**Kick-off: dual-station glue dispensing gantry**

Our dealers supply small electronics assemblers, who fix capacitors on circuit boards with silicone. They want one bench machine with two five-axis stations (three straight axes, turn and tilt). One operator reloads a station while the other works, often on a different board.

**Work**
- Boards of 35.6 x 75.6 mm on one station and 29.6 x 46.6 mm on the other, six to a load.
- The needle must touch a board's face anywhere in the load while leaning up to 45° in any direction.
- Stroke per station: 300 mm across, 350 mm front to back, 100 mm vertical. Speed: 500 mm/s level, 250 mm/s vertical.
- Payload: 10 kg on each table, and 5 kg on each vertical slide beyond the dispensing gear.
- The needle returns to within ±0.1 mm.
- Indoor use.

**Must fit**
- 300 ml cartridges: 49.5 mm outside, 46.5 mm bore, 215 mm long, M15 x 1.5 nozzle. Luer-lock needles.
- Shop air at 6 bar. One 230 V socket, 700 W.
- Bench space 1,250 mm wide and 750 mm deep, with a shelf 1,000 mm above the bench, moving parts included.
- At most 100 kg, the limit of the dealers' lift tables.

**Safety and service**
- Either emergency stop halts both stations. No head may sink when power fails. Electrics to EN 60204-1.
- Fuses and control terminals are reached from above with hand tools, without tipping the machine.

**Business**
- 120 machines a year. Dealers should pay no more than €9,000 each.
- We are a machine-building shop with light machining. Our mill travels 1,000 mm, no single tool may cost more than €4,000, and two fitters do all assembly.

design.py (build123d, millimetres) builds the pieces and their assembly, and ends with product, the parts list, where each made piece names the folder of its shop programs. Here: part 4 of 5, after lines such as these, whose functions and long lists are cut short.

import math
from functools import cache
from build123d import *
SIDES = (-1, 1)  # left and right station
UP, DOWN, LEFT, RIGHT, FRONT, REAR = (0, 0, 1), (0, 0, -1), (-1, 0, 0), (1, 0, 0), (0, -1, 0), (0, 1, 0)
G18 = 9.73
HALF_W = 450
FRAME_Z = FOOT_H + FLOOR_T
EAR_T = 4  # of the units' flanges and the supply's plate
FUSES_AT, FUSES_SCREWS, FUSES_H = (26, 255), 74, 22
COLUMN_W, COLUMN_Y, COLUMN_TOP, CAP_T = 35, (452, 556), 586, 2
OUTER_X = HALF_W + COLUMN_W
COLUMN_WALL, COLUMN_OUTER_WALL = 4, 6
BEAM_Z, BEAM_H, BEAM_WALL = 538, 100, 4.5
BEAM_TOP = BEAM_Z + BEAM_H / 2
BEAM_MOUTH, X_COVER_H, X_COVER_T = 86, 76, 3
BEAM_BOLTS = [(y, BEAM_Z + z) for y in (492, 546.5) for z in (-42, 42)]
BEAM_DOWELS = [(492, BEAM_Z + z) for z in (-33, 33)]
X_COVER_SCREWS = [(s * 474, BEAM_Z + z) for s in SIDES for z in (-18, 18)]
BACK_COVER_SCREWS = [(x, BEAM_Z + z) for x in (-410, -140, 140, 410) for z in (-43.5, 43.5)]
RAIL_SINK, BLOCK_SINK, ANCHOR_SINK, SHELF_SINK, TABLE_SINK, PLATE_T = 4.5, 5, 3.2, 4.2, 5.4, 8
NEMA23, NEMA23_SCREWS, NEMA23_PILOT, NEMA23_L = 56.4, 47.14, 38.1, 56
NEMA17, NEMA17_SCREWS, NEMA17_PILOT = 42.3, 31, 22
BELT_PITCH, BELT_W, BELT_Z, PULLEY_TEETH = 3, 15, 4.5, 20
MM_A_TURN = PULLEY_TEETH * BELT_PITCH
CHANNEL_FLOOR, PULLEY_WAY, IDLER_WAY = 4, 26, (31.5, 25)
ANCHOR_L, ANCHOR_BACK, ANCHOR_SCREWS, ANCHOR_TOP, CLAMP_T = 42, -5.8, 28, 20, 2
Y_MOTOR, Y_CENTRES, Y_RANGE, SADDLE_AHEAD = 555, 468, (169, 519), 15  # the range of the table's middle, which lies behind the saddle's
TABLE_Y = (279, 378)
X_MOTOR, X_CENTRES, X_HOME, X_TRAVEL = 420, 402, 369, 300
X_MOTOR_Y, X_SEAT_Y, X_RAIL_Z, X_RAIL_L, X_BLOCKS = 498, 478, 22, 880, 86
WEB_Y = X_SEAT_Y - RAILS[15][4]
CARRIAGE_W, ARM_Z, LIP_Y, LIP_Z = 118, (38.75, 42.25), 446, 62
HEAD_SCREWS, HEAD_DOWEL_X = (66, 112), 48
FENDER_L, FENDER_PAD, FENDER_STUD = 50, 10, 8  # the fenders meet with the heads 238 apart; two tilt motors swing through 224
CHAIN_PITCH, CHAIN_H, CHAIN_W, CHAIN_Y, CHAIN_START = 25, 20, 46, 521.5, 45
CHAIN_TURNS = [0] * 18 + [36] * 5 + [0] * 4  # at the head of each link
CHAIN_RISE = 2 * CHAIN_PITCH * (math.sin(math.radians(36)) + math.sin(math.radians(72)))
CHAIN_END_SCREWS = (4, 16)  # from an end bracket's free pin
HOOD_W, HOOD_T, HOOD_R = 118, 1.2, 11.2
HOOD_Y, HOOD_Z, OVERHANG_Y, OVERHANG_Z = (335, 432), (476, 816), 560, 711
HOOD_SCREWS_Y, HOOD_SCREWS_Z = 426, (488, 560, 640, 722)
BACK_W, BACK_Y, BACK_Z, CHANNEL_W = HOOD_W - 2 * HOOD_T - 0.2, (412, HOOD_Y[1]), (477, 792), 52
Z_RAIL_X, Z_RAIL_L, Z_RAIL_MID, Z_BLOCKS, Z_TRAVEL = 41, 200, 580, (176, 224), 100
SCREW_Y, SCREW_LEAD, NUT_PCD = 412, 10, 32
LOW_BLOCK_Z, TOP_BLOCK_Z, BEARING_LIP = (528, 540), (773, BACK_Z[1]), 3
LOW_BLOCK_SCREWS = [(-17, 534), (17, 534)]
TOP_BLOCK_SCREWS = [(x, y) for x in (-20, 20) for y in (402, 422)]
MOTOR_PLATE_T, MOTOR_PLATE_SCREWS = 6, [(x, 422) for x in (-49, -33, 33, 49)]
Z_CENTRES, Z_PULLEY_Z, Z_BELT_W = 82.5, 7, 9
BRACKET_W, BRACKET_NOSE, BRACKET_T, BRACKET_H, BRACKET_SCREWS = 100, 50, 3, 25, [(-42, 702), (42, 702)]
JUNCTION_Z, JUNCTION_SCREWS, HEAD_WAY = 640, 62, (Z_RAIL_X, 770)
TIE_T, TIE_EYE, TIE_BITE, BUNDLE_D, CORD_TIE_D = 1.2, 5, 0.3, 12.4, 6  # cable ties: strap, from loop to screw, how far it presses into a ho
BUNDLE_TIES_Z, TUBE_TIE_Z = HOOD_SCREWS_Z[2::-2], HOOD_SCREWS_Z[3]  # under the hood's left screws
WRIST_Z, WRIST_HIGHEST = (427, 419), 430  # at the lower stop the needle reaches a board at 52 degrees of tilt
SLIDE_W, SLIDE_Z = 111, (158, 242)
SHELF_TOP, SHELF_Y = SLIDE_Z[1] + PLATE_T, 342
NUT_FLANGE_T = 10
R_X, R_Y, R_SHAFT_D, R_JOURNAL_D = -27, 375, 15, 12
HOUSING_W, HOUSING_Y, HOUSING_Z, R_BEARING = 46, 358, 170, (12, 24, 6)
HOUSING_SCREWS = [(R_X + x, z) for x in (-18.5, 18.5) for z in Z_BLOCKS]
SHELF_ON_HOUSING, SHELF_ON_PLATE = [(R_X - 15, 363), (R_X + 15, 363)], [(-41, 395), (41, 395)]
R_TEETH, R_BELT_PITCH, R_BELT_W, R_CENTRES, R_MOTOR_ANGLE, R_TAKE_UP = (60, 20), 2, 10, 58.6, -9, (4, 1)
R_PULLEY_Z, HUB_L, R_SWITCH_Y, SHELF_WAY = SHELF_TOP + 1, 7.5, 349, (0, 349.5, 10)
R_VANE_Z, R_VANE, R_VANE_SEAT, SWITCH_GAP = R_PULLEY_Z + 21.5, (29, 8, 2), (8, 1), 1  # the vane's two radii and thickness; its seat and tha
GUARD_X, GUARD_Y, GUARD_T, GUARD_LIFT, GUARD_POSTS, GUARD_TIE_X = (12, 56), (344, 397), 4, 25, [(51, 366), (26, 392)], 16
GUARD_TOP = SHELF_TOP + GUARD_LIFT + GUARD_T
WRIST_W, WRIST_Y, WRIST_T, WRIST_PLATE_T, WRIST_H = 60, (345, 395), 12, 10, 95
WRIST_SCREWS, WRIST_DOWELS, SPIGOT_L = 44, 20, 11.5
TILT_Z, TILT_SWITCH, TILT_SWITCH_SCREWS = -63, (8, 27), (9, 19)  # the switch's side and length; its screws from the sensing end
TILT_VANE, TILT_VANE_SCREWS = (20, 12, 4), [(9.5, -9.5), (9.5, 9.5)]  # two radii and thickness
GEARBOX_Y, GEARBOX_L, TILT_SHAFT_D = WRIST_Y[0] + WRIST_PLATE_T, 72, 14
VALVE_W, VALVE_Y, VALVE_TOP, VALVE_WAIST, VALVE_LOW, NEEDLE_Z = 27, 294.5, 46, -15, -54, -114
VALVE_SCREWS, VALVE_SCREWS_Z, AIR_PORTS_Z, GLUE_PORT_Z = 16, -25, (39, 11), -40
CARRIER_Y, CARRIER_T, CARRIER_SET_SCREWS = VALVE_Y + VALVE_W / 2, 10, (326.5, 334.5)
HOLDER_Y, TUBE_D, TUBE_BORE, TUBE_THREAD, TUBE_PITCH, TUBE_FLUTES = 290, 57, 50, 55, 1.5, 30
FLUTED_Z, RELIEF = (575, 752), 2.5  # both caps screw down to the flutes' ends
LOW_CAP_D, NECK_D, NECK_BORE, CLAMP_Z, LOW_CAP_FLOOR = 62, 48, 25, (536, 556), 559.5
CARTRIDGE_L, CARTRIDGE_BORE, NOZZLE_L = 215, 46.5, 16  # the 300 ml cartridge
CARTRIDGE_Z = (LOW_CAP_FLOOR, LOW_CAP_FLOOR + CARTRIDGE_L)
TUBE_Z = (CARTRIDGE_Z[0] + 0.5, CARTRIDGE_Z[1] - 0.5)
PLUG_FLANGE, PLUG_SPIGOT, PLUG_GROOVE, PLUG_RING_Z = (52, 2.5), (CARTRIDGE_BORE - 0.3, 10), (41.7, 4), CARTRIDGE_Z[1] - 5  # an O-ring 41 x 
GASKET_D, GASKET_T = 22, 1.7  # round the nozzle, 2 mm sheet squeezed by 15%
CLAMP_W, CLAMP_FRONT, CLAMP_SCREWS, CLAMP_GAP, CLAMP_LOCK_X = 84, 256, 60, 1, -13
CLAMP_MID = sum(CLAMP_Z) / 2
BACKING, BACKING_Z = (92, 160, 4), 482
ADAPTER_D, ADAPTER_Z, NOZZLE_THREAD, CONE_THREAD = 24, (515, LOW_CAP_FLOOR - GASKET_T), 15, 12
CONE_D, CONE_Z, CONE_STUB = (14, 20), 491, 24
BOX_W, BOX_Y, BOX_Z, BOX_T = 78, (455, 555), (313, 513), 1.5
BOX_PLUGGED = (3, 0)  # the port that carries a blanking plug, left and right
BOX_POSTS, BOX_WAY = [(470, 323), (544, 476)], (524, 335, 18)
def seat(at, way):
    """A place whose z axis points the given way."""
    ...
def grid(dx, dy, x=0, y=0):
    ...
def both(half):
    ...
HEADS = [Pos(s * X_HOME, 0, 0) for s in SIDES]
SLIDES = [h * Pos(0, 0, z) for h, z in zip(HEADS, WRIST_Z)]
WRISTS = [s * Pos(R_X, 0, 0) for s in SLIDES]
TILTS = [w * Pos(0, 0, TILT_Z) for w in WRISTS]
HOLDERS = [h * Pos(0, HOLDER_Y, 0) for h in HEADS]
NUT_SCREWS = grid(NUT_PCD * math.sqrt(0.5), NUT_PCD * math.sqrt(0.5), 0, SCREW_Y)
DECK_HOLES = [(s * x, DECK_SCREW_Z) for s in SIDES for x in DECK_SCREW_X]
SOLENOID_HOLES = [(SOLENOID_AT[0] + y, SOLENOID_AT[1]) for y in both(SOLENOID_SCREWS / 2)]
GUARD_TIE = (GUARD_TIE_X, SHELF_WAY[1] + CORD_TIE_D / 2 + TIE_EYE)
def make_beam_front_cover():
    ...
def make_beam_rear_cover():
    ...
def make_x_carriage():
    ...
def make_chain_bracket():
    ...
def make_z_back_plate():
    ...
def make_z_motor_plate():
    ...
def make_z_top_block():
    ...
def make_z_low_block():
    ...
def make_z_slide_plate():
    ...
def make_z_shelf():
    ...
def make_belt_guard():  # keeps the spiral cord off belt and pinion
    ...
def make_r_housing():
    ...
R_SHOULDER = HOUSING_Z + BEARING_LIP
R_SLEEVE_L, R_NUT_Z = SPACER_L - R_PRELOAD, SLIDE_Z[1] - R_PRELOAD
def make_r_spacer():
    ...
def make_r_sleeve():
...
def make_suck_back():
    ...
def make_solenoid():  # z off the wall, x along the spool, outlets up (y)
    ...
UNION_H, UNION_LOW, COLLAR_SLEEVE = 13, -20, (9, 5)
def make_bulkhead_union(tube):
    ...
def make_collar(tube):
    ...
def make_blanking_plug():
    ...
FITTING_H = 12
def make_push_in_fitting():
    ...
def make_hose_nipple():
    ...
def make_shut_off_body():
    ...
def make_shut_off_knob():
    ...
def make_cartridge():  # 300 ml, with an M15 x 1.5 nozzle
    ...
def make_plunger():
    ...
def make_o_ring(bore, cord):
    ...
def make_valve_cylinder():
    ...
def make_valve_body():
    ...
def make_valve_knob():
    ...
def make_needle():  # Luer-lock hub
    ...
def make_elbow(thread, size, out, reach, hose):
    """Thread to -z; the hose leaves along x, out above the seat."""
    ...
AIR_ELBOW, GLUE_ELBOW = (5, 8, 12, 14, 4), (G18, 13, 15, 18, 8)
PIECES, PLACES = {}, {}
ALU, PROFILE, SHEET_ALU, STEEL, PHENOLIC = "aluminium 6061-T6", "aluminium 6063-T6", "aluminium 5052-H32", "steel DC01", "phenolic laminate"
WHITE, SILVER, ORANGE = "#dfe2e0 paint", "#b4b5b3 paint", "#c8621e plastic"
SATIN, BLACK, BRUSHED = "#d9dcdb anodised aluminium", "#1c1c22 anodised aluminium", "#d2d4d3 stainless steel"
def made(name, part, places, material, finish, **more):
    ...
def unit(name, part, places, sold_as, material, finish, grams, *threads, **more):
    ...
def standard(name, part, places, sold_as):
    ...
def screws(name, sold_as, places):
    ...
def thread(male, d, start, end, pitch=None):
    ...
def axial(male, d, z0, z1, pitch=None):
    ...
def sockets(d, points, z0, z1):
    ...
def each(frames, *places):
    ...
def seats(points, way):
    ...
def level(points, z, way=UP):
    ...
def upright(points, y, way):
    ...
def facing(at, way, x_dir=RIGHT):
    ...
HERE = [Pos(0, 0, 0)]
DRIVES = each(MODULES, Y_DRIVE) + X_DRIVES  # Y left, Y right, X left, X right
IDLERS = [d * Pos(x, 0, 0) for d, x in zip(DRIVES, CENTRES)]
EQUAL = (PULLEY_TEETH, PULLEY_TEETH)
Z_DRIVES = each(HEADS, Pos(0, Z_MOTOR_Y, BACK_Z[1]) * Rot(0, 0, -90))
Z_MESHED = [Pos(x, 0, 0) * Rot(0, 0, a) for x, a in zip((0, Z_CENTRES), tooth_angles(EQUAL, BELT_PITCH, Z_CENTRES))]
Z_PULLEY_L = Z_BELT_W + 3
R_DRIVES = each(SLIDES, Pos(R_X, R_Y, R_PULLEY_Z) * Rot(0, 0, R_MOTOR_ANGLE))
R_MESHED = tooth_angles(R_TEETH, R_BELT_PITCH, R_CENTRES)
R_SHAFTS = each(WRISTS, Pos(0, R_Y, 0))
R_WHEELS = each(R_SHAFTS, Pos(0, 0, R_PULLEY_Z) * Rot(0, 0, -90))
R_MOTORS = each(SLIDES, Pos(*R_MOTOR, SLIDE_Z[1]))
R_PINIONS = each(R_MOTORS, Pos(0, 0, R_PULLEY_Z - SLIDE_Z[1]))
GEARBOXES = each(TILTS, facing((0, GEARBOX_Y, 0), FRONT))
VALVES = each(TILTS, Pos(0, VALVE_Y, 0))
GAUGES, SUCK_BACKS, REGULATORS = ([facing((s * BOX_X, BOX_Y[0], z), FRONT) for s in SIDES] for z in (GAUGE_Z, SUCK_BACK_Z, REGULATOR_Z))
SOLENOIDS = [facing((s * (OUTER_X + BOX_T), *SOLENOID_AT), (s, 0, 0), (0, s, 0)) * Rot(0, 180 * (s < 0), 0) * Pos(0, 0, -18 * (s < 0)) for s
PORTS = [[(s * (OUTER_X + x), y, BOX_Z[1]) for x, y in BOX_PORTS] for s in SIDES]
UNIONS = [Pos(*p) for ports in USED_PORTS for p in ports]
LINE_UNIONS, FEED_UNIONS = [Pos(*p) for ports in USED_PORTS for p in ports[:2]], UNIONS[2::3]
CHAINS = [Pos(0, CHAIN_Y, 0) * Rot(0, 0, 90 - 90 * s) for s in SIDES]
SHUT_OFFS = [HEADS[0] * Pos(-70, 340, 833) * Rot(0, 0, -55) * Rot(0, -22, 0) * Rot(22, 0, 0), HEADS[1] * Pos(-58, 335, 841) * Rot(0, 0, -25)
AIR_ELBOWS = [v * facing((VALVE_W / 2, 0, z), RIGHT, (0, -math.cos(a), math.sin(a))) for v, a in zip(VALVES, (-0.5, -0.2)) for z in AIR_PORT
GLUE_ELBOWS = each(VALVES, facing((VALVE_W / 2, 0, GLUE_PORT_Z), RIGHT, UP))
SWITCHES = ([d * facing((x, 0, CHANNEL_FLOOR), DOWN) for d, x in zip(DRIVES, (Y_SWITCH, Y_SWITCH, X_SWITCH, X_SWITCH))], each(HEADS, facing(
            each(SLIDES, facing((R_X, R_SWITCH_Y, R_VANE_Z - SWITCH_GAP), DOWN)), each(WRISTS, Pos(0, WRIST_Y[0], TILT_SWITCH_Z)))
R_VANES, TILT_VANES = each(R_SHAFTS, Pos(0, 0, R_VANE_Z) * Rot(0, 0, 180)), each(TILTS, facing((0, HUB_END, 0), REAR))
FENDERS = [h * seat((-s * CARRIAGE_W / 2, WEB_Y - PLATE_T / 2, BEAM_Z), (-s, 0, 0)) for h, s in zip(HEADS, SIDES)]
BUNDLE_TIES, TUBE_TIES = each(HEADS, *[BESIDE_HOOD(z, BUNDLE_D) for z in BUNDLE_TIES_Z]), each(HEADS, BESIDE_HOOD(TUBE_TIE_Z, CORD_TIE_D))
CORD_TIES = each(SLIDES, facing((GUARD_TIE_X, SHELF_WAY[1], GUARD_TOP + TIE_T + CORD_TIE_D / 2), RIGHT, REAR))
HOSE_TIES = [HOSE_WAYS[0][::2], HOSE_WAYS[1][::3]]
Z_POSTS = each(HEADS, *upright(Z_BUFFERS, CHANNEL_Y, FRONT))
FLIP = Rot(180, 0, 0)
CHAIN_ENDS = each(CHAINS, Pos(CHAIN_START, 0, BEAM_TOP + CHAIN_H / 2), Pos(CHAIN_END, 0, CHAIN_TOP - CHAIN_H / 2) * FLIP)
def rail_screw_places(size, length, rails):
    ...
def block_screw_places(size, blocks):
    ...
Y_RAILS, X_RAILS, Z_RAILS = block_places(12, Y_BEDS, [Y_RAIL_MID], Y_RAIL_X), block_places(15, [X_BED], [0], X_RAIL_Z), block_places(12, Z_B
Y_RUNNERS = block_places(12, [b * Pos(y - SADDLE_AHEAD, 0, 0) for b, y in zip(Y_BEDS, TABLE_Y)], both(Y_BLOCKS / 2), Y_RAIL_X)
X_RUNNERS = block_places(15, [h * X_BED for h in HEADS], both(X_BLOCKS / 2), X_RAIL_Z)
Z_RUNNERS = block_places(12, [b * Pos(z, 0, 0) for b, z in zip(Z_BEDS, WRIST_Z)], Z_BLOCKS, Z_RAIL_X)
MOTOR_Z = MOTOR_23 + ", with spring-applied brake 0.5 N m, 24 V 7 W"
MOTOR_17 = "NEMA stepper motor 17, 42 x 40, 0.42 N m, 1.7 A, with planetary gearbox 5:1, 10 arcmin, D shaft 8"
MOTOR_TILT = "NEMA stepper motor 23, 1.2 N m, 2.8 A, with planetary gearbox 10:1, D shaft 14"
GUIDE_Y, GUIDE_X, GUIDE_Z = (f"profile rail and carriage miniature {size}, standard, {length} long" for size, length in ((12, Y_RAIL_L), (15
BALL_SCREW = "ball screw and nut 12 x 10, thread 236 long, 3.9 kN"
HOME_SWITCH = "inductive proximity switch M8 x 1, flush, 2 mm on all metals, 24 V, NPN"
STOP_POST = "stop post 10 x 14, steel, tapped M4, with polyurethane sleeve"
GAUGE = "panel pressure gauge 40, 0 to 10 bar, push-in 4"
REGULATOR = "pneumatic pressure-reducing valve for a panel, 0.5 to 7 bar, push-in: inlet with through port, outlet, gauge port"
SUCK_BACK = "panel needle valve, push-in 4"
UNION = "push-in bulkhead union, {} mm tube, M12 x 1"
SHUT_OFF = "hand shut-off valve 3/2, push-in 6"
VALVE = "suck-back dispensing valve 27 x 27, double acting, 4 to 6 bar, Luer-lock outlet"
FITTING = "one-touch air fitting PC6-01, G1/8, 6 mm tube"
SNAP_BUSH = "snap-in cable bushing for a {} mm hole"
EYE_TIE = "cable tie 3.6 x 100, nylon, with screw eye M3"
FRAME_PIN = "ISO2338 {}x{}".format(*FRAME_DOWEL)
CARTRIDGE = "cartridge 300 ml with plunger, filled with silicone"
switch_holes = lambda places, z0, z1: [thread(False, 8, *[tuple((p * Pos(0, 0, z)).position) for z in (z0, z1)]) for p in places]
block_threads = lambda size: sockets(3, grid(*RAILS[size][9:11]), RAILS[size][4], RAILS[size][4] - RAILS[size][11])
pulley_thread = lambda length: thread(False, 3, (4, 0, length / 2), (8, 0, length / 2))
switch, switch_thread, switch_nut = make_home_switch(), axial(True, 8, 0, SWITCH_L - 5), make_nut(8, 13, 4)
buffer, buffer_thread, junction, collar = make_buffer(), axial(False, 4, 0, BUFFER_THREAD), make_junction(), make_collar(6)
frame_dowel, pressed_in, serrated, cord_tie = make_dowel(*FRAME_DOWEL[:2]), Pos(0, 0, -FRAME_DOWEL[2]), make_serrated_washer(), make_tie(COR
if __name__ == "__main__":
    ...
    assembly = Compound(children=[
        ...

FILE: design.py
        *screws("Beam bolt", "ISO4762 M6x16", [seat((s * (HALF_W + COLUMN_WALL), y, z), (s, 0, 0)) for s in SIDES for y, z in BEAM_BOLTS]),  # Beam bolt
        *standard("Beam dowel", frame_dowel, each([seat((s * HALF_W, y, z), (s, 0, 0)) for s in SIDES for y, z in BEAM_DOWELS], pressed_in), FRAME_PIN),  # Beam dowel
        *unit("X rail", make_rail(15, X_RAIL_L), X_RAILS, GUIDE_X, "bearing steel", "ground steel", 930),  # X rail
        *screws("X rail screw", "ISO4762 M3x12", rail_screw_places(15, X_RAIL_L, X_RAILS)),  # X rail screw
        *unit("X block", make_rail_block(15), X_RUNNERS, GUIDE_X, "bearing steel", "ground steel", 59, *block_threads(15)),  # X block
        *screws("X block screw", "ISO4762 M3x6", block_screw_places(15, X_RUNNERS)),  # X block screw
        *made("X carriage", make_x_carriage(), HEADS, PROFILE, SATIN),  # X carriage
        *screws("X anchor screw", "ISO4762 M3x25", each(HEADS, *upright([(x, BEAM_Z) for x in both(ANCHOR_SCREWS / 2)], WEB_Y - PLATE_T + BLOCK_SINK, FRONT))),  # X anchor screw
        *unit("Fender", make_standoff(4, 7, FENDER_L, FENDER_STUD), FENDERS, "hexagon standoff M4 x 50, male and female", "steel", "zinc steel", 16, axial(True, 4, -FENDER_STUD, 0), axial(False, 4, FENDER_L - 10, FENDER_L)),  # Fender
        *unit("Fender pad", make_fender_pad(), each(FENDERS, Pos(0, 0, FENDER_L)), "rubber buffer 10 x 10 with stud M4", "rubber and steel", "black rubber", 2.5, axial(True, 4, -FENDER_STUD, 0)),  # Fender pad
        *made("Beam front cover", make_beam_front_cover(), HERE, SHEET_ALU, SATIN),  # Beam front cover
        *screws("Front cover screw", "ISO7045 M4x8", upright(X_COVER_SCREWS, COLUMN_Y[0] - X_COVER_T, FRONT)),  # Front cover screw
        *made("Beam rear cover", make_beam_rear_cover(), HERE, SHEET_ALU, SATIN),  # Beam rear cover
        *screws("Rear cover screw", "ISO7380 M4x8", upright(BACK_COVER_SCREWS, COLUMN_Y[1] + CAP_T, REAR)),  # Rear cover screw
        *unit("Drag chain", make_chain(), CHAINS, "cable drag chain 15 x 40, radius 40, 25 links", "PA6-GF30", "black plastic", 185, flexible=True),  # Drag chain
        *unit("Chain end", make_chain_end(), CHAIN_ENDS, "end bracket with strain-relief comb, for cable drag chain 15 x 40", "PA6-GF30", "black plastic", 7),  # Chain end
        *screws("Chain screw", "ISO10642 M3x6", each(CHAIN_ENDS, *level([(x, 0) for x in CHAIN_END_SCREWS], CHAIN_BAR - CHAIN_H / 2))),  # Chain screw
        *made("Chain bracket", make_chain_bracket(), HEADS, STEEL, "zinc steel"),  # Chain bracket
        *screws("Chain bracket screw", "ISO4762 M4x10", each(HEADS, *upright(BRACKET_SCREWS, BACK_Y[1] + BRACKET_T, REAR))),  # Chain bracket screw
        # Z axes
        *made("Z back plate", make_z_back_plate(), HEADS, PROFILE, "aluminium", threads=switch_holes([HEADS[0].inverse() * SWITCHES[1][0]], 0, CHANNEL_FLOOR) + switch_holes(upright([HEAD_WAY], 0, REAR), *BACK_Y)),  # Z back plate
        *standard("Head dowel", make_dowel(4, 16), each(HEADS, *upright([(x, BEAM_Z + HEAD_SCREWS[1] / 2) for x in both(HEAD_DOWEL_X)], BACK_Y[1] - 6.5, REAR)), "ISO2338 4x16"),  # Head dowel
        *screws("Head screw", "ISO4762 M5x25", each(HEADS, *upright(grid(*HEAD_SCREWS, 0, BEAM_Z), LIP_Y, REAR))),  # Head screw
        *unit("Z rail", make_rail(12, Z_RAIL_L), Z_RAILS, GUIDE_Z, "bearing steel", "ground steel", 130),  # Z rail
        *screws("Z rail screw", "ISO4762 M3x8", rail_screw_places(12, Z_RAIL_L, Z_RAILS)),  # Z rail screw
        *unit("Z block", make_rail_block(12), Z_RUNNERS, GUIDE_Z, "bearing steel", "ground steel", 34, *block_threads(12)),  # Z block
        *screws("Z block screw", "ISO4762 M3x6", block_screw_places(12, Z_RUNNERS)),  # Z block screw
        *unit("Z buffer", buffer, Z_POSTS, STOP_POST, "steel", "black rubber", 5, buffer_thread),  # Z buffer
        *screws("Z buffer screw", "ISO10642 M4x12", each(Z_POSTS, Pos(0, 0, -CHANNEL_FLOOR) * FLIP)),  # Z buffer screw
        *unit("Z switch", switch, SWITCHES[1], HOME_SWITCH, "brass", "nickel", 12, switch_thread),  # Z switch
        *standard("Z switch nut", switch_nut, each(SWITCHES[1], Pos(0, 0, CHANNEL_FLOOR)), "ISO4035 M8x1"),  # Z switch nut
        *unit("Ball screw", make_ball_screw(), each(Z_DRIVES, Pos(0, 0, -BACK_Z[1]) * Z_MESHED[1]), BALL_SCREW, "bearing steel", "bright steel", 230, axial(True, 10, *SCREW_LOCK_Z, 1)),  # Ball screw
        *unit("Ball nut", make_ball_nut(), each(SLIDES, Pos(0, SCREW_Y, SHELF_TOP)), BALL_SCREW, "bearing steel", "grey steel", 137),  # Ball nut
        *screws("Ball nut screw", "ISO4762 M4x16", each(SLIDES, *level(NUT_SCREWS, SHELF_TOP + NUT_FLANGE_T))),  # Ball nut screw
        *made("Z low block", make_z_low_block(), HEADS, ALU, "aluminium"),  # Z low block
        *screws("Z low block screw", "ISO4762 M4x12", each(HEADS, *upright(LOW_BLOCK_SCREWS, BACK_Y[1], REAR))),  # Z low block screw
        *standard("Z low bearing inner", make_bearing_ring((8, 16, 5), True), each(HEADS, Pos(0, SCREW_Y, LOW_BLOCK_Z[1] - 5)), "BEARING 688"),  # Z low bearing inner
        *standard("Z low bearing outer", make_bearing_ring((8, 16, 5), False), each(HEADS, Pos(0, SCREW_Y, LOW_BLOCK_Z[1] - 5)), "BEARING 688"),  # Z low bearing outer
        *made("Z top block", make_z_top_block(), HEADS, ALU, "aluminium"),  # Z top block
        *standard("Z top bearing inner", make_bearing_ring((10, 26, 8), True), each(HEADS, *[Pos(0, SCREW_Y, BACK_Z[1] - z) for z in (16, 8)]), "BEARING 6000"),  # Z top bearing inner
        *standard("Z top bearing outer", make_bearing_ring((10, 26, 8), False), each(HEADS, *[Pos(0, SCREW_Y, BACK_Z[1] - z) for z in (16, 8)]), "BEARING 6000"),  # Z top bearing outer
        *unit("Z lock nut", make_lock_nut(10, 18, 14.5), each(HEADS, Pos(0, SCREW_Y, BACK_Z[1])), "self-locking shaft nut M10 x 1", "steel", "blackened steel", 8, axial(False, 10, 0, 6, 1)),  # Z lock nut
        *made("Z motor plate", make_z_motor_plate(), HEADS, ALU, "aluminium"),  # Z motor plate
        *screws("Z motor plate screw", "ISO4762 M5x16", each(HEADS, *level(MOTOR_PLATE_SCREWS, BACK_Z[1] + MOTOR_PLATE_T))),  # Z motor plate screw
        *screws("Z top block screw", "ISO4762 M4x16", each(HEADS, *level(TOP_BLOCK_SCREWS, BACK_Z[1] + MOTOR_PLATE_T))),  # Z top block screw
        *unit("Z motor", make_motor_23(), Z_DRIVES, MOTOR_Z, "laminated steel", "black paint", 690),  # Z motor
        *unit("Z brake", make_brake(), each(Z_DRIVES, Pos(0, 0, -NEMA23_L)), MOTOR_Z, "steel", "zinc steel", 220),  # Z brake
        *unit("Z motor shaft", make_motor_shaft(8, 21), each(Z_DRIVES, Z_MESHED[0]), MOTOR_Z, "stainless steel 303", "ground steel", 10),  # Z motor shaft
        *screws("Z motor screw", "ISO4762 M5x16", each(Z_DRIVES, *level(grid(NEMA23_SCREWS, NEMA23_SCREWS), -MOTOR_FLANGE, DOWN))),  # Z motor screw
        *standard("Z motor nut", make_nut(5, 8, 4.7), each(Z_DRIVES, *level(grid(NEMA23_SCREWS, NEMA23_SCREWS), MOTOR_PLATE_T)), "ISO4032 M5"),  # Z motor nut
        *unit("Z pulley", make_pulley(Z_PULLEY_L), each(each(Z_DRIVES, *Z_MESHED), Pos(0, 0, Z_PULLEY_Z)), "timing pulley HTD 3M, 20 teeth, 9 mm belt, bore 8", "aluminium 6061", "aluminium", 8, pulley_thread(Z_PULLEY_L)),  # Z pulley
        *screws("Z pulley screw", "ISO4026 M3x4", each(each(Z_DRIVES, *Z_MESHED), seat((8 - FLAT, 0, Z_PULLEY_Z + Z_PULLEY_L / 2), RIGHT))),  # Z pulley screw
        *unit("Z belt", make_belt(EQUAL, BELT_PITCH, Z_CENTRES, Z_BELT_W), each(Z_DRIVES, Pos(0, 0, Z_PULLEY_Z + 1.5)), "timing belt round-tooth 3 mm, 9 wide, endless, 225 long, 75 teeth", "rubber", "black rubber", 4.4, flexible=True),  # Z belt
        *unit("Head connector", junction, each(HEADS, facing((0, BACK_Y[1], JUNCTION_Z), REAR)), "connector block, 24 poles, 5 A, keyed plugs", "PA6", "#3c8c50 plastic", 35),  # Head connector
        *screws("Head connector screw", "ISO4762 M3x8", each(HEADS, *upright([(x, JUNCTION_Z) for x in both(JUNCTION_SCREWS / 2)], BACK_Y[1] + EAR_T, REAR))),  # Head connector screw
        *unit("Head gland", make_gland(), each(HEADS, *upright([HEAD_WAY], BACK_Y[0], FRONT)), "cable gland M8 x 1, for 3.5 to 5 mm cable", "brass", "nickel", 6, axial(True, 8, -6, 0)),  # Head gland
        # Z slides with the turning axis
        *made("Z slide plate", make_z_slide_plate(), SLIDES, ALU, "aluminium"),  # Z slide plate
        *made("Z shelf", make_z_shelf(), SLIDES, ALU, "aluminium", threads=sockets(8, [(R_X, R_SWITCH_Y)], SLIDE_Z[1], SHELF_TOP)),  # Z shelf
        *screws("Z shelf screw", "ISO4762 M4x12", each(SLIDES, *level(SHELF_ON_HOUSING + SHELF_ON_PLATE, SHELF_TOP - SHELF_SINK))),  # Z shelf screw
        *unit("Shelf bush", make_snap_bush(SHELF_WAY[2], 8.2, PLATE_T), each(SLIDES, Pos(*SHELF_WAY[:2], SHELF_TOP)), SNAP_BUSH.format(SHELF_WAY[2]), "PA6", "black plastic", 0.4),  # Shelf bush
        *made("R housing", make_r_housing(), SLIDES, ALU, "aluminium"),  # R housing
        *screws("R housing screw", "ISO4762 M4x40", each(SLIDES, *upright(HOUSING_SCREWS, HOUSING_Y, FRONT))),  # R housing screw
        *standard("R bearing inner", make_bearing_ring(R_BEARING, True), each(R_SHAFTS, Pos(0, 0, R_SHOULDER), Pos(0, 0, R_NUT_Z - R_BEARING[2])), "BEARING 6901"),  # R bearing inner
        *standard("R bearing outer", make_bearing_ring(R_BEARING, False), each(R_SHAFTS, Pos(0, 0, R_SHOULDER), Pos(0, 0, SLIDE_Z[1] - R_BEARING[2])), "BEARING 6901"),  # R bearing outer
        *made("R spacer", make_r_spacer(), each(R_SHAFTS, Pos(0, 0, R_SHOULDER + R_BEARING[2])), ALU, "aluminium"),  # R spacer
        *made("R sleeve", make_r_sleeve(), each(R_SHAFTS, Pos(0, 0, R_SHOULDER + R_BEARING[2])), ALU, "aluminium"),  # R sleeve
        *made("R shaft", make_r_shaft(), R_SHAFTS, "steel C45", "nickel", threads=[axial(True, R_JOURNAL_D, *R_THREAD_Z, 1)]),  # R shaft
        *unit("R lock nut", make_lock_nut(12, 20, 15.5), each(R_SHAFTS, Pos(0, 0, R_NUT_Z)), "self-locking shaft nut M12 x 1", "steel", "blackened steel", 9, axial(False, 12, 0, 6, 1)),  # R lock nut
        *unit("R pulley", make_hub_pulley(R_TEETH[0], R_SEAT_D, 24, 4, R_MESHED[0] + R_MOTOR_ANGLE + 90), R_WHEELS, "timing pulley GT2, 60 teeth, 10 mm belt, bore 10", "aluminium 6061", "aluminium", 47,
              thread(False, 4, (5, 0, HUB_L / 2), (12, 0, HUB_L / 2))),  # R pulley
        *screws("R pulley screw", "ISO4026 M4x8", each(R_WHEELS, seat((R_SEAT_D / 2 - FLAT + 8, 0, HUB_L / 2), RIGHT))),  # R pulley screw
        *made("R vane", make_r_vane(), R_VANES, STEEL, "zinc steel"),  # R vane
        *unit("R vane washer", make_ring(4.3, 12, 1), each(R_VANES, Pos(0, 0, R_VANE[2])), "large washer M4, 4.3 x 12 x 1", "steel", "zinc steel", 0.8),  # R vane washer
        *screws("R vane screw", "ISO7380 M4x8", each(R_VANES, Pos(0, 0, R_VANE[2] + 1))),  # R vane screw
        *unit("R motor", make_motor_17(), R_MOTORS, MOTOR_17, "laminated steel", "black paint", 540, *sockets(3, grid(NEMA17_SCREWS, NEMA17_SCREWS), 0, -6)),  # R motor
        *unit("R motor shaft", make_motor_shaft(8, 25, 17), R_MOTORS, MOTOR_17, "alloy steel", "ground steel", 12),  # R motor shaft
        *screws("R motor screw", "ISO4762 M3x12", each(R_MOTORS, *level(grid(NEMA17_SCREWS, NEMA17_SCREWS), PLATE_T))),  # R motor screw
        *unit("R pinion", make_hub_pulley(R_TEETH[1], 8, 16, 3, R_MESHED[1] + R_MOTOR_ANGLE), R_PINIONS, "toothed pinion 2GT-20 with hub, for a 10 mm belt, bore 8", "aluminium 6061", "aluminium", 6,
              thread(False, 3, (4, 0, HUB_L / 2), (8, 0, HUB_L / 2))),  # R pinion
        *screws("R pinion screw", "ISO4026 M3x4", each(R_PINIONS, seat((8 - FLAT, 0, HUB_L / 2), RIGHT))),  # R pinion screw
        *unit("R belt", make_belt(R_TEETH, R_BELT_PITCH, R_CENTRES, R_BELT_W), each(R_DRIVES, Pos(0, 0, HUB_L + 1.85)), "timing belt round-tooth 2 mm, 10 wide, endless, 200 long, 100 teeth", "rubber", "black rubber", 2.5, flexible=True),  # R belt
        *unit("R switch", switch, SWITCHES[2], HOME_SWITCH, "brass", "nickel", 12, switch_thread),  # R switch
        *standard("R switch nut", switch_nut, each(SWITCHES[2], Pos(0, 0, R_VANE_Z - SWITCH_GAP - SLIDE_Z[1])), "ISO4035 M8x1"),  # R switch nut
        *unit("Guard post", make_standoff(3, 5.5, GUARD_LIFT, 6), each(SLIDES, *level(GUARD_POSTS, SHELF_TOP)), "hexagon standoff M3 x 25, male and female", "brass", "brass", 5,
              axial(True, 3, -6, 0), axial(False, 3, GUARD_LIFT - 10, GUARD_LIFT)),  # Guard post
        *made("Belt guard", make_belt_guard(), SLIDES, SHEET_ALU, "aluminium"),  # Belt guard
        *screws("Guard screw", "ISO7045 M3x10", each(SLIDES, *level(GUARD_POSTS, GUARD_TOP))),  # Guard screw
        *unit("Cord tie", cord_tie, CORD_TIES, EYE_TIE, "PA66", "white plastic", 0.4),  # Cord tie
        *screws("Cord tie screw", "ISO7045 M3x6", each(SLIDES, *level([GUARD_TIE], GUARD_TOP + TIE_T))),  # Cord tie screw
        # Wrists and valves
        *made("Wrist block", make_wrist_block(), WRISTS, ALU, "aluminium"),  # Wrist block
        *unit("Wrist washer", make_ring(6.4, 18, 1.6), each(R_SHAFTS, Pos(0, 0, -WRIST_T) * FLIP), "large washer M6, 6.4 x 18 x 1.6", "steel", "zinc steel", 2.8),  # Wrist washer
        *screws("Wrist screw", "ISO4762 M6x12", each(R_SHAFTS, Pos(0, 0, -WRIST_T - 1.6) * FLIP)),  # Wrist screw
        *screws("Wrist set screw", "ISO4026 M5x12", each(R_SHAFTS, seat((0, SPIGOT_D / 2 - FLAT + 12, -WRIST_T / 2), REAR))),  # Wrist set screw
        *made("Wrist plate", make_wrist_plate(), WRISTS, ALU, "aluminium"),  # Wrist plate
        *standard("Wrist dowel", make_dowel(4, 10), each(WRISTS, *level([(x, WRIST_Y[0] + WRIST_PLATE_T / 2) for x in both(WRIST_DOWELS / 2)], -WRIST_T - 4.5)), "ISO2338 4x10"),  # Wrist dowel
        *screws("Wrist plate screw", "ISO4762 M4x16", each(WRISTS, *level([(x, WRIST_Y[0] + WRIST_PLATE_T / 2) for x in both(WRIST_SCREWS / 2)], -SHELF_SINK))),  # Wrist plate screw
        *unit("Tilt gearbox", make_tilt_gearbox(), GEARBOXES, MOTOR_TILT, "aluminium and steel", "aluminium", 760, *sockets(4, grid(NEMA23_SCREWS, NEMA23_SCREWS), 0, -8)),  # Tilt gearbox
        *unit("Tilt motor", make_tilt_motor(), GEARBOXES, MOTOR_TILT, "laminated steel", "black paint", 630),  # Tilt motor
        *unit("Tilt motor cap", make_tilt_motor_cap(), GEARBOXES, MOTOR_TILT, "die-cast aluminium", "aluminium", 60),  # Tilt motor cap
        *unit("Tilt shaft", make_motor_shaft(TILT_SHAFT_D, 32, 22), each(GEARBOXES, Rot(0, 0, 180)), MOTOR_TILT, "alloy steel", "ground steel", 45),  # Tilt shaft
        *screws("Tilt gearbox screw", "ISO10642 M4x16", each(GEARBOXES, *level(grid(NEMA23_SCREWS, NEMA23_SCREWS), WRIST_PLATE_T))),  # Tilt gearbox screw
        *unit("Tilt switch", make_flat_switch(), SWITCHES[3], "inductive proximity switch 8 x 8 x 27, senses at its end, 1.5 mm on steel, 24 V, NPN", "zinc alloy", "black paint", 7),  # Tilt switch
        *screws("Tilt switch screw", "ISO4762 M3x16", each(SWITCHES[3], *upright([(0, z) for z in TILT_SWITCH_SCREWS], -TILT_SWITCH[0], FRONT))),  # Tilt switch screw
        *made("Valve carrier", make_valve_carrier(), TILTS, ALU, "aluminium"),  # Valve carrier
        *screws("Carrier set screw", "ISO4026 M5x6", each(TILTS, *seats([(FLAT - TILT_SHAFT_D / 2 - 6, y, 0) for y in CARRIER_SET_SCREWS], LEFT))),  # Carrier set screw
        *made("Tilt vane", make_tilt_vane(), TILT_VANES, "mild steel S235", "zinc steel"),  # Tilt vane
        *screws("Tilt vane screw", "ISO10642 M3x10", each(TILT_VANES, *level(TILT_VANE_SCREWS, TILT_VANE[2]))),  # Tilt vane screw
        *unit("Valve body", make_valve_body(), VALVES, VALVE, "stainless steel 303", "#8d908c paint", 200, thread(False, G18, (VALVE_W / 2, 0, GLUE_PORT_Z), (VALVE_W / 2 - 7, 0, GLUE_PORT_Z))),  # Valve body
        *unit("Valve cylinder", make_valve_cylinder(), VALVES, VALVE, "aluminium 6061", "#e0661c paint", 95, *[thread(False, 5, (VALVE_W / 2, 0, z), (VALVE_W / 2 - 6, 0, z)) for z in AIR_PORTS_Z], axial(False, 6, VALVE_TOP - 9, VALVE_TOP, 0.75)),  # Valve cylinder
        *unit("Valve knob", make_valve_knob(), each(VALVES, Pos(0, 0, VALVE_TOP)), VALVE, "stainless steel 303", "stainless steel", 16, axial(True, 6, -8, 0, 0.75)),  # Valve knob
        *screws("Valve screw", "ISO4762 M3x35", each(VALVES, *upright([(x, VALVE_SCREWS_Z) for x in both(VALVE_SCREWS / 2)], 0.5 - VALVE_W / 2, FRONT))),  # Valve screw
        *unit("Needle", make_needle(), VALVES, "dispensing needle, Luer-lock hub, 16 gauge", "stainless steel 304", "grey steel", 1),  # Needle
        *unit("Air elbow", make_elbow(*AIR_ELBOW), AIR_ELBOWS, "tube elbow with union nut, M5, 4 mm tube", "brass", "nickel", 7, axial(True, 5, -4, 0)),  # Air elbow
        *unit("Glue elbow", make_elbow(*GLUE_ELBOW), GLUE_ELBOWS, "hose elbow with union nut, G1/8, 8 mm hose", "stainless steel 304", "nickel", 26, axial(True, G18, -6, 0)),  # Glue elbow
        # Hoods and cartridge holders
        *made("Hood", make_hood(), HEADS, STEEL, SILVER),  # Hood
        *made("Hood lid", make_hood_lid(), HEADS, STEEL, SILVER),  # Hood lid
        *screws("Hood screw", "ISO7045 M3x8", each(HEADS, *[seat((s * HOOD_W / 2 - TIE_T * (s < 0 and z in (*BUNDLE_TIES_Z, TUBE_TIE_Z)), HOOD_SCREWS_Y, z), (s, 0, 0)) for s in SIDES for z in HOOD_SCREWS_Z])),  # Hood screw
        *unit("Bundle tie", make_tie(BUNDLE_D, 3.6, eye=True), BUNDLE_TIES, EYE_TIE, "PA66", "white plastic", 0.5),  # Bundle tie
        *unit("Tube tie", cord_tie, TUBE_TIES, EYE_TIE, "PA66", "white plastic", 0.4),  # Tube tie
        *unit("Hose tie", make_tie(BUNDLE_D - 2 * TIE_BITE, 2.5), HOSE_TIES[0] + HOSE_TIES[1], "cable tie, nylon, 2.5 wide, tail cut off", "PA66", "white plastic", 0.25, flexible=True),  # Hose tie
        *made("Backing plate", make_backing_plate(), HEADS, SHEET_ALU, "aluminium"),  # Backing plate
        *made("Holder saddle", make_holder_saddle(), HOLDERS, ALU, BLACK),  # Holder saddle
        *screws("Holder saddle screw", "ISO10642 M5x16", each(HEADS, *upright([(x, CLAMP_MID) for x in both(CLAMP_SCREWS / 2)], HOOD_Y[0] + HOOD_T + BACKING[2], REAR))),  # Holder saddle screw
        *made("Holder strap", make_holder_strap(), HOLDERS, ALU, BLACK),  # Holder strap

        *screws("Holder strap screw", "ISO4762 M5x30", each(HEADS, *upright([(x, CLAMP_MID) for x in both(CLAMP_SCREWS / 2)], CLAMP_FRONT + STRAP_SINK, FRONT))),  # Holder strap screw
        *screws("Holder lock screw", "ISO4026 M6x8", each(HOLDERS, seat((CLAMP_LOCK_X, -math.sqrt(NECK_D ** 2 / 4 - (CLAMP_LOCK_X + 2.3) ** 2) - 8, CLAMP_MID), FRONT))),  # Holder lock screw
        *made("Holder low cap", make_holder_low_cap(), HOLDERS, ALU, BLACK, threads=[axial(False, TUBE_THREAD, *LOW_CAP_THREAD_Z, TUBE_PITCH)]),  # Holder low cap
        *made("Holder tube", make_holder_tube(), HOLDERS, PROFILE, BLACK,
              threads=[axial(True, TUBE_THREAD, TUBE_Z[0], FLUTED_Z[0] - RELIEF, TUBE_PITCH), axial(True, TUBE_THREAD, FLUTED_Z[1] + RELIEF, TUBE_Z[1], TUBE_PITCH)]),  # Holder tube
        *made("Holder top cap", make_holder_top_cap(), HOLDERS, ALU, BLACK, threads=[axial(False, TUBE_THREAD, *TOP_CAP_THREAD_Z, TUBE_PITCH)]),  # Holder top cap
        *made("Holder plug", make_holder_plug(), HOLDERS, ALU, SATIN),  # Holder plug
        *standard("Plug seal", make_o_ring(41, 3), each(HOLDERS, Pos(0, 0, PLUG_RING_Z)), "ORING 41x3"),  # Plug seal
        *unit("Nozzle gasket", make_ring(NOZZLE_THREAD, GASKET_D, GASKET_T), each(HOLDERS, Pos(0, 0, ADAPTER_Z[1])), "flat gasket 15 x 22 x 2, 55 Shore A", "rubber FKM", "black rubber", 0.7),  # Nozzle gasket
        *unit("Cartridge", make_cartridge(), HOLDERS, CARTRIDGE, "HDPE", "white plastic", 350, axial(True, NOZZLE_THREAD, CARTRIDGE_Z[0] - NOZZLE_L, CARTRIDGE_Z[0], 1.5)),  # Cartridge
        *unit("Cartridge plunger", make_plunger(), each(HOLDERS, Pos(0, 0, CARTRIDGE_Z[1] - 38)), CARTRIDGE, "HDPE", "white plastic", 7),  # Cartridge plunger
        *made("Outlet adapter", make_outlet_adapter(), HOLDERS, "acetal (POM)", "white plastic", threads=[axial(False, NOZZLE_THREAD, ADAPTER_Z[1] - ADAPTER_THREADS[0], ADAPTER_Z[1], 1.5),
                                                                                                          axial(False, CONE_THREAD, ADAPTER_Z[0], ADAPTER_Z[0] + ADAPTER_THREADS[1], 1.5)]),  # Outlet adapter
        *made("Outlet cone", make_outlet_cone(), HOLDERS, "stainless steel 303", "stainless steel", threads=[axial(True, CONE_THREAD, ADAPTER_Z[0] + RELIEF, ADAPTER_Z[0] + CONE_STUB, 1.5)]),  # Outlet cone
        *unit("Hose nipple", make_hose_nipple(), each(HOLDERS, Pos(0, 0, CONE_Z) * FLIP), "hose nipple with union nut, G1/8, 8 mm hose", "stainless steel 304", "nickel", 12, axial(True, G18, -6, 0)),  # Hose nipple
        *unit("Cap fitting", make_push_in_fitting(), each(HOLDERS, Pos(0, 0, PLUG_Z[1])), FITTING, "brass", "nickel", 10, axial(True, G18, -6, 0)),  # Cap fitting
        *unit("Cap fitting collar", collar, each(HOLDERS, Pos(0, 0, PLUG_Z[1] + FITTING_H)), FITTING, "acetal", "black plastic", 0.3),  # Cap fitting collar
        *unit("Shut-off valve", make_shut_off_body(), SHUT_OFFS, SHUT_OFF, "PBT", "#d8d6cc plastic", 18),  # Shut-off valve
        *unit("Shut-off knob", make_shut_off_knob(), SHUT_OFFS, SHUT_OFF, "acetal", "#58a8dc plastic", 2),  # Shut-off knob
        # Air boxes
        *made("Air box left", make_air_box_left(), [Pos(-OUTER_X, 0, 0)], STEEL, WHITE),  # Air box left
        *made("Air box right", make_air_box_right(), [Pos(OUTER_X, 0, 0)], STEEL, WHITE),  # Air box right
        *unit("Air box post", make_standoff(4, 7, BOX_W - 2 * BOX_T, 8), [seat((s * (OUTER_X + BOX_T), y, z), (s, 0, 0)) for s in SIDES for y, z in BOX_POSTS], "hexagon standoff M4 x 75, male and female", "brass", "nickel", 26,
              axial(True, 4, -8, 0), axial(False, 4, BOX_W - 2 * BOX_T - 10, BOX_W - 2 * BOX_T)),  # Air box post
        *unit("Air box bush", make_snap_bush(BOX_WAY[2], 15.5, BOX_T + COLUMN_OUTER_WALL), [seat((s * (OUTER_X + BOX_T), *BOX_WAY[:2]), (s, 0, 0)) for s in SIDES], SNAP_BUSH.format(BOX_WAY[2]), "PA6", "black plastic", 1),  # Air box bush
        *made("Air box lid", make_air_box_lid(), [Pos(s * (OUTER_X + BOX_W - BOX_T / 2), 0, 0) for s in SIDES], STEEL, WHITE),  # Air box lid
        *screws("Air box screw", "ISO7380 M4x8", [seat((s * (OUTER_X + BOX_W), y, z), (s, 0, 0)) for s in SIDES for y, z in BOX_POSTS]),  # Air box screw
        *unit("Gauge", make_gauge_case(), GAUGES, GAUGE, "steel", "chrome", 60, axial(True, 40, -18, 0, 1)),  # Gauge
        *unit("Gauge dial", make_gauge_dial(), GAUGES, GAUGE, "aluminium", "#dde4ee paint", 2),  # Gauge dial
        *unit("Gauge pointer", make_gauge_pointer(), each(GAUGES, Rot(0, 0, 225)), GAUGE, "aluminium", "black paint", 0.2),  # Gauge pointer
        *unit("Gauge nut", make_nut(40, 44, 4), each(GAUGES, Pos(0, 0, -BOX_T) * FLIP), GAUGE, "acetal", "black plastic", 3, axial(False, 40, 0, 4, 1)),  # Gauge nut
        *unit("Regulator", make_regulator(), REGULATORS, REGULATOR, "aluminium", "black plastic", 170, axial(True, 30, 0, 8, 1.5)),  # Regulator
        *unit("Regulator nut", make_ring(30, 37, 6), REGULATORS, REGULATOR, "acetal", "black plastic", 3, axial(False, 30, 0, 6, 1.5)),  # Regulator nut
        *unit("Suck-back valve", make_suck_back(), SUCK_BACKS, SUCK_BACK, "brass", "black plastic", 30, axial(True, 12, 0, 4, 1)),  # Suck-back valve
        *unit("Suck-back nut", make_ring(12, 15.5, 3.5), SUCK_BACKS, SUCK_BACK, "acetal", "black plastic", 0.5, axial(False, 12, 0, 3.5, 1)),  # Suck-back nut
        *unit("Solenoid valve", make_solenoid(), SOLENOIDS, "miniature solenoid valve 5/2, push-in 4, 24 V DC 2.5 W", "aluminium", "grey paint", 110),  # Solenoid valve
        *screws("Solenoid screw", "ISO4762 M3x25", [seat((s * (OUTER_X + BOX_T + 18), y, z), (s, 0, 0)) for s in SIDES for y, z in SOLENOID_HOLES]),  # Solenoid screw
        *unit("Tube union", make_bulkhead_union(6), FEED_UNIONS, UNION.format(6), "brass", "brass", 20, axial(True, 12, -12, 0, 1)),  # Tube union
        *unit("Tube union collar", collar, each(FEED_UNIONS, Pos(0, 0, UNION_H)), UNION.format(6), "acetal", "#2848a8 plastic", 0.3),  # Tube union collar
        *unit("Line union", make_bulkhead_union(4), LINE_UNIONS, UNION.format(4), "brass", "brass", 24, axial(True, 12, -12, 0, 1)),  # Line union
        *unit("Line union collar", make_collar(4), each(LINE_UNIONS, Pos(0, 0, UNION_H)), UNION.format(4), "acetal", "#2848a8 plastic", 0.4),  # Line union collar
        *unit("Tube union nut", make_nut(12, 14, 3), each(UNIONS, Pos(0, 0, -BOX_T) * FLIP), "panel nut M12 x 1", "brass", "brass", 1.4, axial(False, 12, 0, 3, 1)),  # Tube union nut
        *unit("Blanking plug", make_blanking_plug(), [Pos(*ports[k]) for ports, k in zip(PORTS, BOX_PLUGGED)], "blanking plug 12.2", "PA6", "black plastic", 0.6),  # Blanking plug
    ])

    STATIONS = ("left", "right")

    def copies(name, k=None, shares=2):
        """The copies of a piece: all, or the k-th share of them."""
        names = [f"{name}-{n + 1}" for n in range(len(PLACES[name]))]
        size = len(names) // shares
        return names if k is None else names[k * size:(k + 1) * size]

    def of(k, *names, shares=2):
        return [copy for name in names for copy in copies(name, k, shares)]

    def one(name, k, shares=2):
        return copies(name, k, shares)[0]

    def point(place, *at):
        return [round(v, 3) for v in (place * Pos(*at or (0, 0, 0))).position]

    def way_of(place, local=UP):
        return [round(b - a, 3) for a, b in zip(point(place), point(place, *local))]

    def pairs(a, b, how):
        return [[x, y, how] for x, y in zip(a, b)]

    def hinge(name, on, place, **more):
        return {"name": name, "type": "hinge", "on": on, "moves": name, "at": point(place), "axis": way_of(place), **more}

    def slide(name, on, place, axis, ends):
        return {"name": name, "type": "slide", "on": on, "moves": name, "at": point(place), "axis": axis, "range": list(ends)}

    bodies, joints, couples, stops, drives = {"frame": []}, [], [], [], []
    joins = pairs(copies("Idler pin"), copies("Idler plate"), "press") + pairs(copies("Hood"), copies("Hood lid"), "weld")  # TIG, ground flush
    joins += pairs(copies("Power switch"), ["Fascia-1"] * 2, "snap") + [["Mains inlet-1", "Rear panel-1", "snap"]] + pairs(copies("Blanking plug"), ["Air box left-1", "Air box right-1"], "snap")
    joins += pairs(copies("Needle"), copies("Valve body"), "press")  # a Luer lock: its thread draws the taper tight
    for fitting in ("Tube union", "Line union", "Cap fitting"):  # a release collar is captive in its fitting and slides a little
        joins += pairs(copies(f"{fitting} collar"), copies(fitting), "press")
    joins += pairs(copies("Gauge dial") + copies("Gauge pointer"), copies("Gauge") * 2, "press")  # the pointer turns with the gauge's movement
    joins += pairs(copies("Cable sleeve"), ["Side rail left-1", "Side rail right-1"], "snap") + pairs(copies("Deck nut"), ["Rear panel-1"] * len(DECK_HOLES), "press")
    joins += pairs(copies("Shelf bush") + copies("Air box bush"), copies("Z shelf") + ["Column left-1", "Column right-1"], "snap")
    joins += pairs(copies("Beam dowel"), ["Beam-1"] * 4, "press") + pairs(copies("Y bed dowel"), copies("Cross member")[::2] * 2, "press")
    hose_ties = [copies("Hose tie")[:len(HOSE_TIES[0])], copies("Hose tie")[len(HOSE_TIES[0]):]]
    slings = []
    for k, side in enumerate(STATIONS):
        x, y, z, turn, tilt = (f"{side} {axis}" for axis in ("x", "y", "z", "turn", "tilt"))
        bodies[y] = of(k, "Y block", "Y block screw", "Y saddle", "Y anchor screw", "Saddle dowel", "Table", "Table screw", "Fixture dowel", "Fixture base", "Fixture screw", "Key pin", "Corner block", "Corner screw")
        bodies[y] += of(k, "Belt anchor", "Belt clamp", shares=4) + [f"Tray {side}-1", f"Workpiece {side}-1"]
        bodies[x] = of(k, "X block", "X block screw", "X carriage", "X anchor screw", "Anchor spacer", "Fender", "Fender pad", "Chain bracket", "Chain bracket screw", "Z back plate", "Head dowel", "Head screw", "Z rail", "Z rail screw",
                       "Z buffer", "Z buffer screw", "Z switch", "Z switch nut", "Z low block", "Z low block screw", "Z low bearing outer", "Z top block", "Z top bearing outer", "Z motor plate", "Z motor plate screw", "Z top block screw", "Z motor",
                       "Z brake", "Z motor screw", "Z motor nut", "Z belt", "Head connector", "Head connector screw", "Head gland", "Hood", "Hood lid", "Hood screw", "Bundle tie", "Tube tie", "Backing plate", "Holder saddle", "Holder saddle screw", "Holder strap",
                       "Holder strap screw", "Holder lock screw", "Holder low cap", "Holder tube", "Holder top cap", "Holder plug", "Plug seal", "Nozzle gasket", "Cartridge", "Cartridge plunger", "Outlet adapter", "Outlet cone", "Hose nipple", "Cap fitting",
                       "Cap fitting collar", "Shut-off valve", "Shut-off knob") + of(k + 2, "Belt anchor", "Belt clamp", shares=4) + of(2 * k + 1, "Chain end", "Chain screw", shares=4)
        bodies[z] = of(k, "Z block", "Z block screw", "Ball nut", "Ball nut screw", "Z slide plate", "Z shelf", "Z shelf screw", "Shelf bush", "R housing", "R housing screw", "R bearing outer", "R spacer", "R motor", "R motor screw", "R belt",
                       "R switch", "R switch nut", "Guard post", "Belt guard", "Guard screw", "Cord tie", "Cord tie screw") + hose_ties[k]
        bodies[turn] = of(k, "R shaft", "R bearing inner", "R sleeve", "R lock nut", "R pulley", "R pulley screw", "R vane", "R vane washer", "R vane screw", "Wrist block", "Wrist washer", "Wrist screw", "Wrist set screw", "Wrist plate", "Wrist dowel", "Wrist plate screw",
                          "Tilt gearbox", "Tilt motor", "Tilt motor cap", "Tilt gearbox screw", "Tilt switch", "Tilt switch screw")
        bodies[tilt] = of(k, "Tilt shaft", "Valve carrier", "Carrier set screw", "Tilt vane", "Tilt vane screw", "Valve body", "Valve cylinder", "Valve knob", "Valve screw", "Needle", "Air elbow", "Glue elbow")
        z_pulleys, z_set_screws = copies("Z pulley", k), copies("Z pulley screw", k)
        bodies[f"{z} motor"] = [one("Z motor shaft", k), z_pulleys[0], z_set_screws[0]]
        bodies[f"{z} screw"] = of(k, "Ball screw", "Z low bearing inner", "Z top bearing inner", "Z lock nut") + [z_pulleys[1], z_set_screws[1]]
        bodies[f"{turn} motor"] = of(k, "R motor shaft", "R pinion", "R pinion screw")
        z_range = (WRIST_HIGHEST - Z_TRAVEL - WRIST_Z[k], WRIST_HIGHEST - WRIST_Z[k])
        y_range = [end - TABLE_Y[k] for end in Y_RANGE]
        clear = {"after": {x: 40}} if k == 0 else {}  # at home the left wrist stands by its column: the controller moves X in before it turns
        joints += [slide(y, "frame", Y_RUNNERS[4 * k] * Pos(0, 0, 6), REAR, y_range), slide(x, "frame", X_RUNNERS[4 * k] * Pos(0, 0, 8), (-SIDES[k], 0, 0), (0, X_TRAVEL)),
                   slide(z, x, Z_RUNNERS[4 * k] * Pos(0, 0, 6), UP, z_range), hinge(turn, z, R_SHAFTS[k] * Pos(0, 0, R_SHOULDER + 3), range=[-180, 180], **clear), hinge(tilt, turn, GEARBOXES[k], range=[-90, 90]),
                   hinge(f"{z} motor", x, Z_DRIVES[k]), hinge(f"{z} screw", x, HEADS[k] * Pos(0, SCREW_Y, BACK_Z[1] - 8)), hinge(f"{turn} motor", z, R_MOTORS[k])]
        for axis, n, belt_copy, ends in ((y, k, one("Y belt", k), y_range[::-1]), (x, k + 2, one("X belt", k), (0, X_TRAVEL))):
            anchor, pulley = one("Belt anchor", n, 4), one("Axis pulley", n, 4)
            bodies[f"{axis} motor"] = of(n, "Axis motor shaft", "Axis pulley", "Axis pulley screw", shares=4)
            bodies[f"{axis} idler"] = of(n, "Idler wheel", shares=4)
            joints += [hinge(f"{axis} motor", "frame", DRIVES[n]), hinge(f"{axis} idler", "frame", IDLERS[n] * Pos(0, 0, 12))]
            couples += [{"follows": f"{axis} motor", "drive": axis, "ratio": (1 if axis == y else -1) * 360 / MM_A_TURN, "between": [pulley, anchor], "belt": belt_copy},
                        {"follows": f"{axis} idler", "drive": f"{axis} motor", "between": [one("Idler wheel", n, 4), pulley], "belt": belt_copy}]
            stops += [{"joint": axis, "at": end, "between": [anchor, stop]} for end, stop in zip(ends, copies("Axis buffer", n, 4))]
            drives += [{"joint": axis, "by": of(n, "Axis motor", "Axis motor shaft", shares=4), "rated": 60, "peak": 120, "speed": 500}]  # 0.6 N m at 500 rpm; 13 kg at 3 m/s2 takes 47 N; a table with a loose tray keeps under 1.5 m/s2
        couples += [{"follows": f"{z} screw", "drive": z, "ratio": -360 / SCREW_LEAD, "between": of(k, "Ball screw", "Ball nut"), "unit": True},
                    {"follows": f"{z} motor", "drive": f"{z} screw", "between": z_pulleys, "belt": one("Z belt", k)},
                    {"follows": f"{turn} motor", "drive": turn, "between": of(k, "R pinion", "R pulley"), "belt": one("R belt", k)}]
        stops += [{"joint": z, "at": end, "between": [piece, stop]} for end, piece, stop in zip(z_range, (one("Z shelf", k), copies("Ball nut screw", k)[-1]), copies("Z buffer", k))]
        drives += [{"joint": z, "by": of(k, "Z motor", "Z motor shaft"), "rated": 150, "peak": 600, "speed": 250, "brake": True},  # 0.27 N m at 1,500 rpm; 9.5 kg at 2 m/s2 takes 135 N
                   {"joint": turn, "by": of(k, "R motor", "R motor shaft"), "rated": 1, "peak": 2, "speed": 360},  # 15:1 in all, so the wrist's 0.008 kg m2 is 7 rotors; the driver's current is set to the belt's 105 N
                   {"joint": tilt, "by": of(k, "Tilt gearbox", "Tilt shaft"), "rated": 5, "peak": 10, "speed": 180}]
        for dowel, holder in (("Saddle dowel", "Y saddle"), ("Fixture dowel", "Table"), ("Head dowel", "Z back plate"), ("Wrist dowel", "Wrist plate"), ("Key pin", "Fixture base"), ("Z low bearing inner", "Ball screw")):
            joins += pairs(copies(dowel, k), copies(holder, k) * 2, "press")
        joins += [[one("R bearing inner", k), one("R shaft", k), "press"]] + pairs(copies("Column dowel", k), [f"Side rail {side}-1"] * 2, "press")
        joins += [[f"Tray {side}-1", one("Fixture base", k), "rests"], [f"Workpiece {side}-1", f"Tray {side}-1", "rests"], [one("Holder strap", k), one("Holder low cap", k), "clamp"]]
        joins += pairs(copies("Drag chain", k) * 2, copies("Chain end", k), "snap")
        slings += [[one("Drag chain", k), "frame", x]]

    def run(body, d, *corners):
        """Straight legs on one body, joined by bends of a little over three diameters."""
        corners = [Vector(*c) for c in corners]
        ways = [(b - a).normalized() for a, b in zip(corners, corners[1:])]
        marks = [(corners[0], ways[0])]
        for corner, a, b in zip(corners[1:], ways, ways[1:]):
            reach = BEND * d * math.tan(math.radians(a.get_angle(b)) / 2)
            marks += [(corner - a * reach, a), (corner + b * reach, b)]
        marks += [(corners[-1], ways[-1])]
        return [(body, at, way) for n, (at, way) in enumerate(marks) if n == 0 or (at - marks[n - 1][0]).length > 0.5]

    def hung(body, *points):
        """Points of a hose that hangs free; its way there follows from its neighbours."""
        return [(body, Vector(*p), None) for p in points]

    def held(body, at, way):
        return [(body, Vector(*at), Vector(*way).normalized())]

    def tied(body, place, n, sense=1):
        """The n-th of a bundle in a tie: the thick one, or one of the two air tubes."""
        return held(body, point(place, *IN_BUNDLE[n], 0), way_of(place, (0, 0, sense)))

    def fourfold(marks):
        """Four cables, two by two, along these marks."""
        side, strands = Vector(0, 0, 1).cross(marks[0][2]).normalized(), [[], [], [], []]
        for (body, at, way), (_, _, last) in zip(marks, marks[:1] + marks):
            if last.cross(way).length > 1e-6:
                side = side.rotate(Axis((0, 0, 0), last.cross(way)), last.get_angle(way))
            for strand, (a, b) in zip(strands, grid(TRUNK_D + 0.2, TRUNK_D + 0.2)):
                strand.append((body, at + side * a + way.cross(side) * b, way))
        return strands

    def moved(marks, place):
        return [(body, (place * Pos(at)).position, way) for body, at, way in marks]

    def sided(marks, s):
        flip = lambda v: None if v is None else Vector(s * v.X, v.Y, v.Z)
        return [(body, flip(at), flip(way)) for body, at, way in marks]

    def cable(d, finish, marks):
        at = [mark[1] for mark in marks]
        ways = [way if way is not None else ((at[n] - at[n - 1]).normalized() + (at[n + 1] - at[n]).normalized()).normalized() for n, (_, _, way) in enumerate(marks)]
        return {"d": d, "finish": finish, "through": [[mark[0], [round(v, 2) for v in mark[1]], [round(v, 3) for v in way]] for mark, way in zip(marks, ways)]}

    def wire(d, finish, s, *corners):
        return cable(d, finish, sided(run("frame", d, *corners), s))

    def twin(marks):
        """A red and a black lead side by side."""
        return [cable(1.6, finish, moved(marks, Pos(gap, gap, gap))) for finish, gap in ((POWER, 0.7), (RETURN, -0.7))]

    def leads(s, *corners):
        return twin(sided(run("frame", 3, *corners), s))

    def through_chain(k, lane):
        """Up through the beam's slot, along the drag chain and round its bend to the head."""
        low, r, x = BEAM_TOP + CHAIN_H / 2, CHAIN_RISE / 2, f"{STATIONS[k]} x"
        turn_x, bend_x = CHAIN_START - 9, chain_pins()[CHAIN_TURNS.index(36)][0] - 11.5
        past_idler = lane + (TRUNK_LANES[-1] - lane) / 18
        marks = held("frame", (turn_x, past_idler, low - 2 * SLOT_BEND), LEFT) + held("frame", (turn_x - SLOT_BEND, past_idler, low - SLOT_BEND), UP) + held("frame", (turn_x, lane, low), RIGHT)
        marks += held(x, (bend_x, lane, low), RIGHT) + held(x, (bend_x + r, lane, low + r), UP) + held(x, (bend_x, lane, low + 2 * r), LEFT) + held(x, (X_HOME - 8, lane, low + 2 * r), LEFT)
        return sided(marks, SIDES[k])

    def mouth(body, place, elbow):
        return held(body, point(place, elbow[3], 0, elbow[2]), way_of(place, LEFT))

    BEND, SLOT_BEND, TRUNK_D = 3.2, 29, 5
    TUBE_LANES, TRUNK_LANES = (505, 509.5, 515), (521, 526.5, 532, 537.5)  # side by side in the drag chain
    IN_BUNDLE = ((0, -2.2), (-2, 3.6), (2, 3.6))
    COIL_AT, COIL_R, COIL_QUARTERS = (29, 365.5), 16, 37  # the turn axis' spiral cord: 46 long closed, 52 to 152 over the Z stroke
    MAINS, EARTH, POWER, RETURN, SIGNAL, MOTOR, AIR = "black rubber", "#58a030 plastic", "#b02020 plastic", "black plastic", "grey plastic", "black rubber", "clear"
    TERMINAL = 11.5  # a driver's plugs, beside its middle
    # Where the hoses hang, left and right: (on the head, on the wrist), and for glue and air also past their last tie
    GLUE_LOOPS = (([(-358, 295, 442), (-332, 300, 416), (-293, 300, 406)], [(-253, 288, 422)], []), ([(387, 295, 442), (430, 303, 406)], [], [(392, 268, 368)]))
    AIR_LOOPS = (([(-433, 422, 456), (-414, 380, 442), (-388, 350, 441), (-340, 330, 444)], [(-274, 304, 448)], []), ([(303, 422, 456), (318, 378, 440), (346, 348, 428), (400, 332, 410)], [], []))
    WRIST_LOOPS = (([(-444, 392, 446), (-454, 342, 404)], [(-455, 334, 356), (-452, 378, 324), (-434, 420, 348)]),
                   ([(291, 392, 446), (273, 342, 402)], [(272, 330, 352), (284, 372, 322), (303, 418, 344)]))
    CAP_LOOPS = (([(-450, 410, 762), (-467, 384, 804)], [(-396, 300, 839)]), ([(294, 406, 768), (279, 372, 812)], [(355, 304, 846)]))

    # Supply rails
    #   230 V 3.5 A    inlet with fuse T5A > mains filter > each station's lit rocker (2-pole) > its power supply; earth to the bar on the floor, and from there to fascia, rear panel and both supplies
    #                  every earth point is bare metal under a serrated washer; each deck panel is bonded to the rear panel by two such washers, screws and clinch nuts
    #   24 V 14.6 A    each station's supply > its fuse block:
    #                  10 A > the stop relay's delayed contacts > five drivers (8 A at most), 1.5 mm2
    #                  2 A  > the stop relay's coil and the stop loop, and its instant contact > output board (0.4 A, own fuse 1 A), 0.34 mm2
    #                  1 A  > controller and, through it, the five home switches (0.6 A); on the right also the fan
    #   air 6 bar      filter > each regulator > gauge and cartridge; its through port > solenoid valve > dispensing valve, the closing line by the suck-back valve; without current the valve is held shut
    # For each station
    #   Y motor 2.8 A        Y driver, own cable                  Y home switch      controller input 1, own lead
    #   X motor 2.8 A        X driver, own cable                  X home switch      controller input 2, own lead
    #   Z motor 2.8 A        Z driver, trunk 1                    Z home switch      controller input 3, trunk 4
    #   turn motor 1.7 A     turn driver, trunk 2, spiral cord    turn home switch   controller input 4, trunk 4, spiral cord
    #   tilt motor 2.8 A     tilt driver, trunk 3, wrist cable    tilt home switch   controller input 5, trunk 4, wrist cable
    #   Z brake 0.3 A        output board J4, trunk 4             solenoid 0.1 A     output board J3, own leads
    #   start, reset, purge  controller inputs 6 to 8             teach pendant      controller RS-232
    #   trunks 1 to 3 are 4 x 0.5 mm2 and trunk 4 is 7 x 0.14 mm2, all drag-chain cable, which the chain bends at 7.7 diameters
    #   stop: each relay's coil runs through one contact of both stop buttons. It cuts brake and solenoid at once and tells controller input 9, which ramps all axes down (0.17 s from full speed);
    #         the drivers hold Z until the brake has closed, and are cut after 0.3 s. Then the controller waits for reset and homing
    #   link: over RS-485 each controller tells the other its X, and neither brings the heads nearer than 290; beside a station that is off or not homed, a head stays in the outer 200 of its stroke
    #   homing: the motors run open loop. Z goes up first, then X out to its switch, where the wrist still clears the column, then Y, tilt and turn. A vane tells which way zero lies;
    #           within 10 degrees of the turn's ends, where the vane's other edge passes, the controller goes by the side that it stored last
    SUPPLY_TOP, CONTROL_TOP, RELAY_TOP, JUNCTION_TOP, FILTER_TOP, FUSES_TOP = (FRAME_Z + h for h in (EAR_T + 25, 31, 40, JUNCTION[2], 28, FUSES_H))
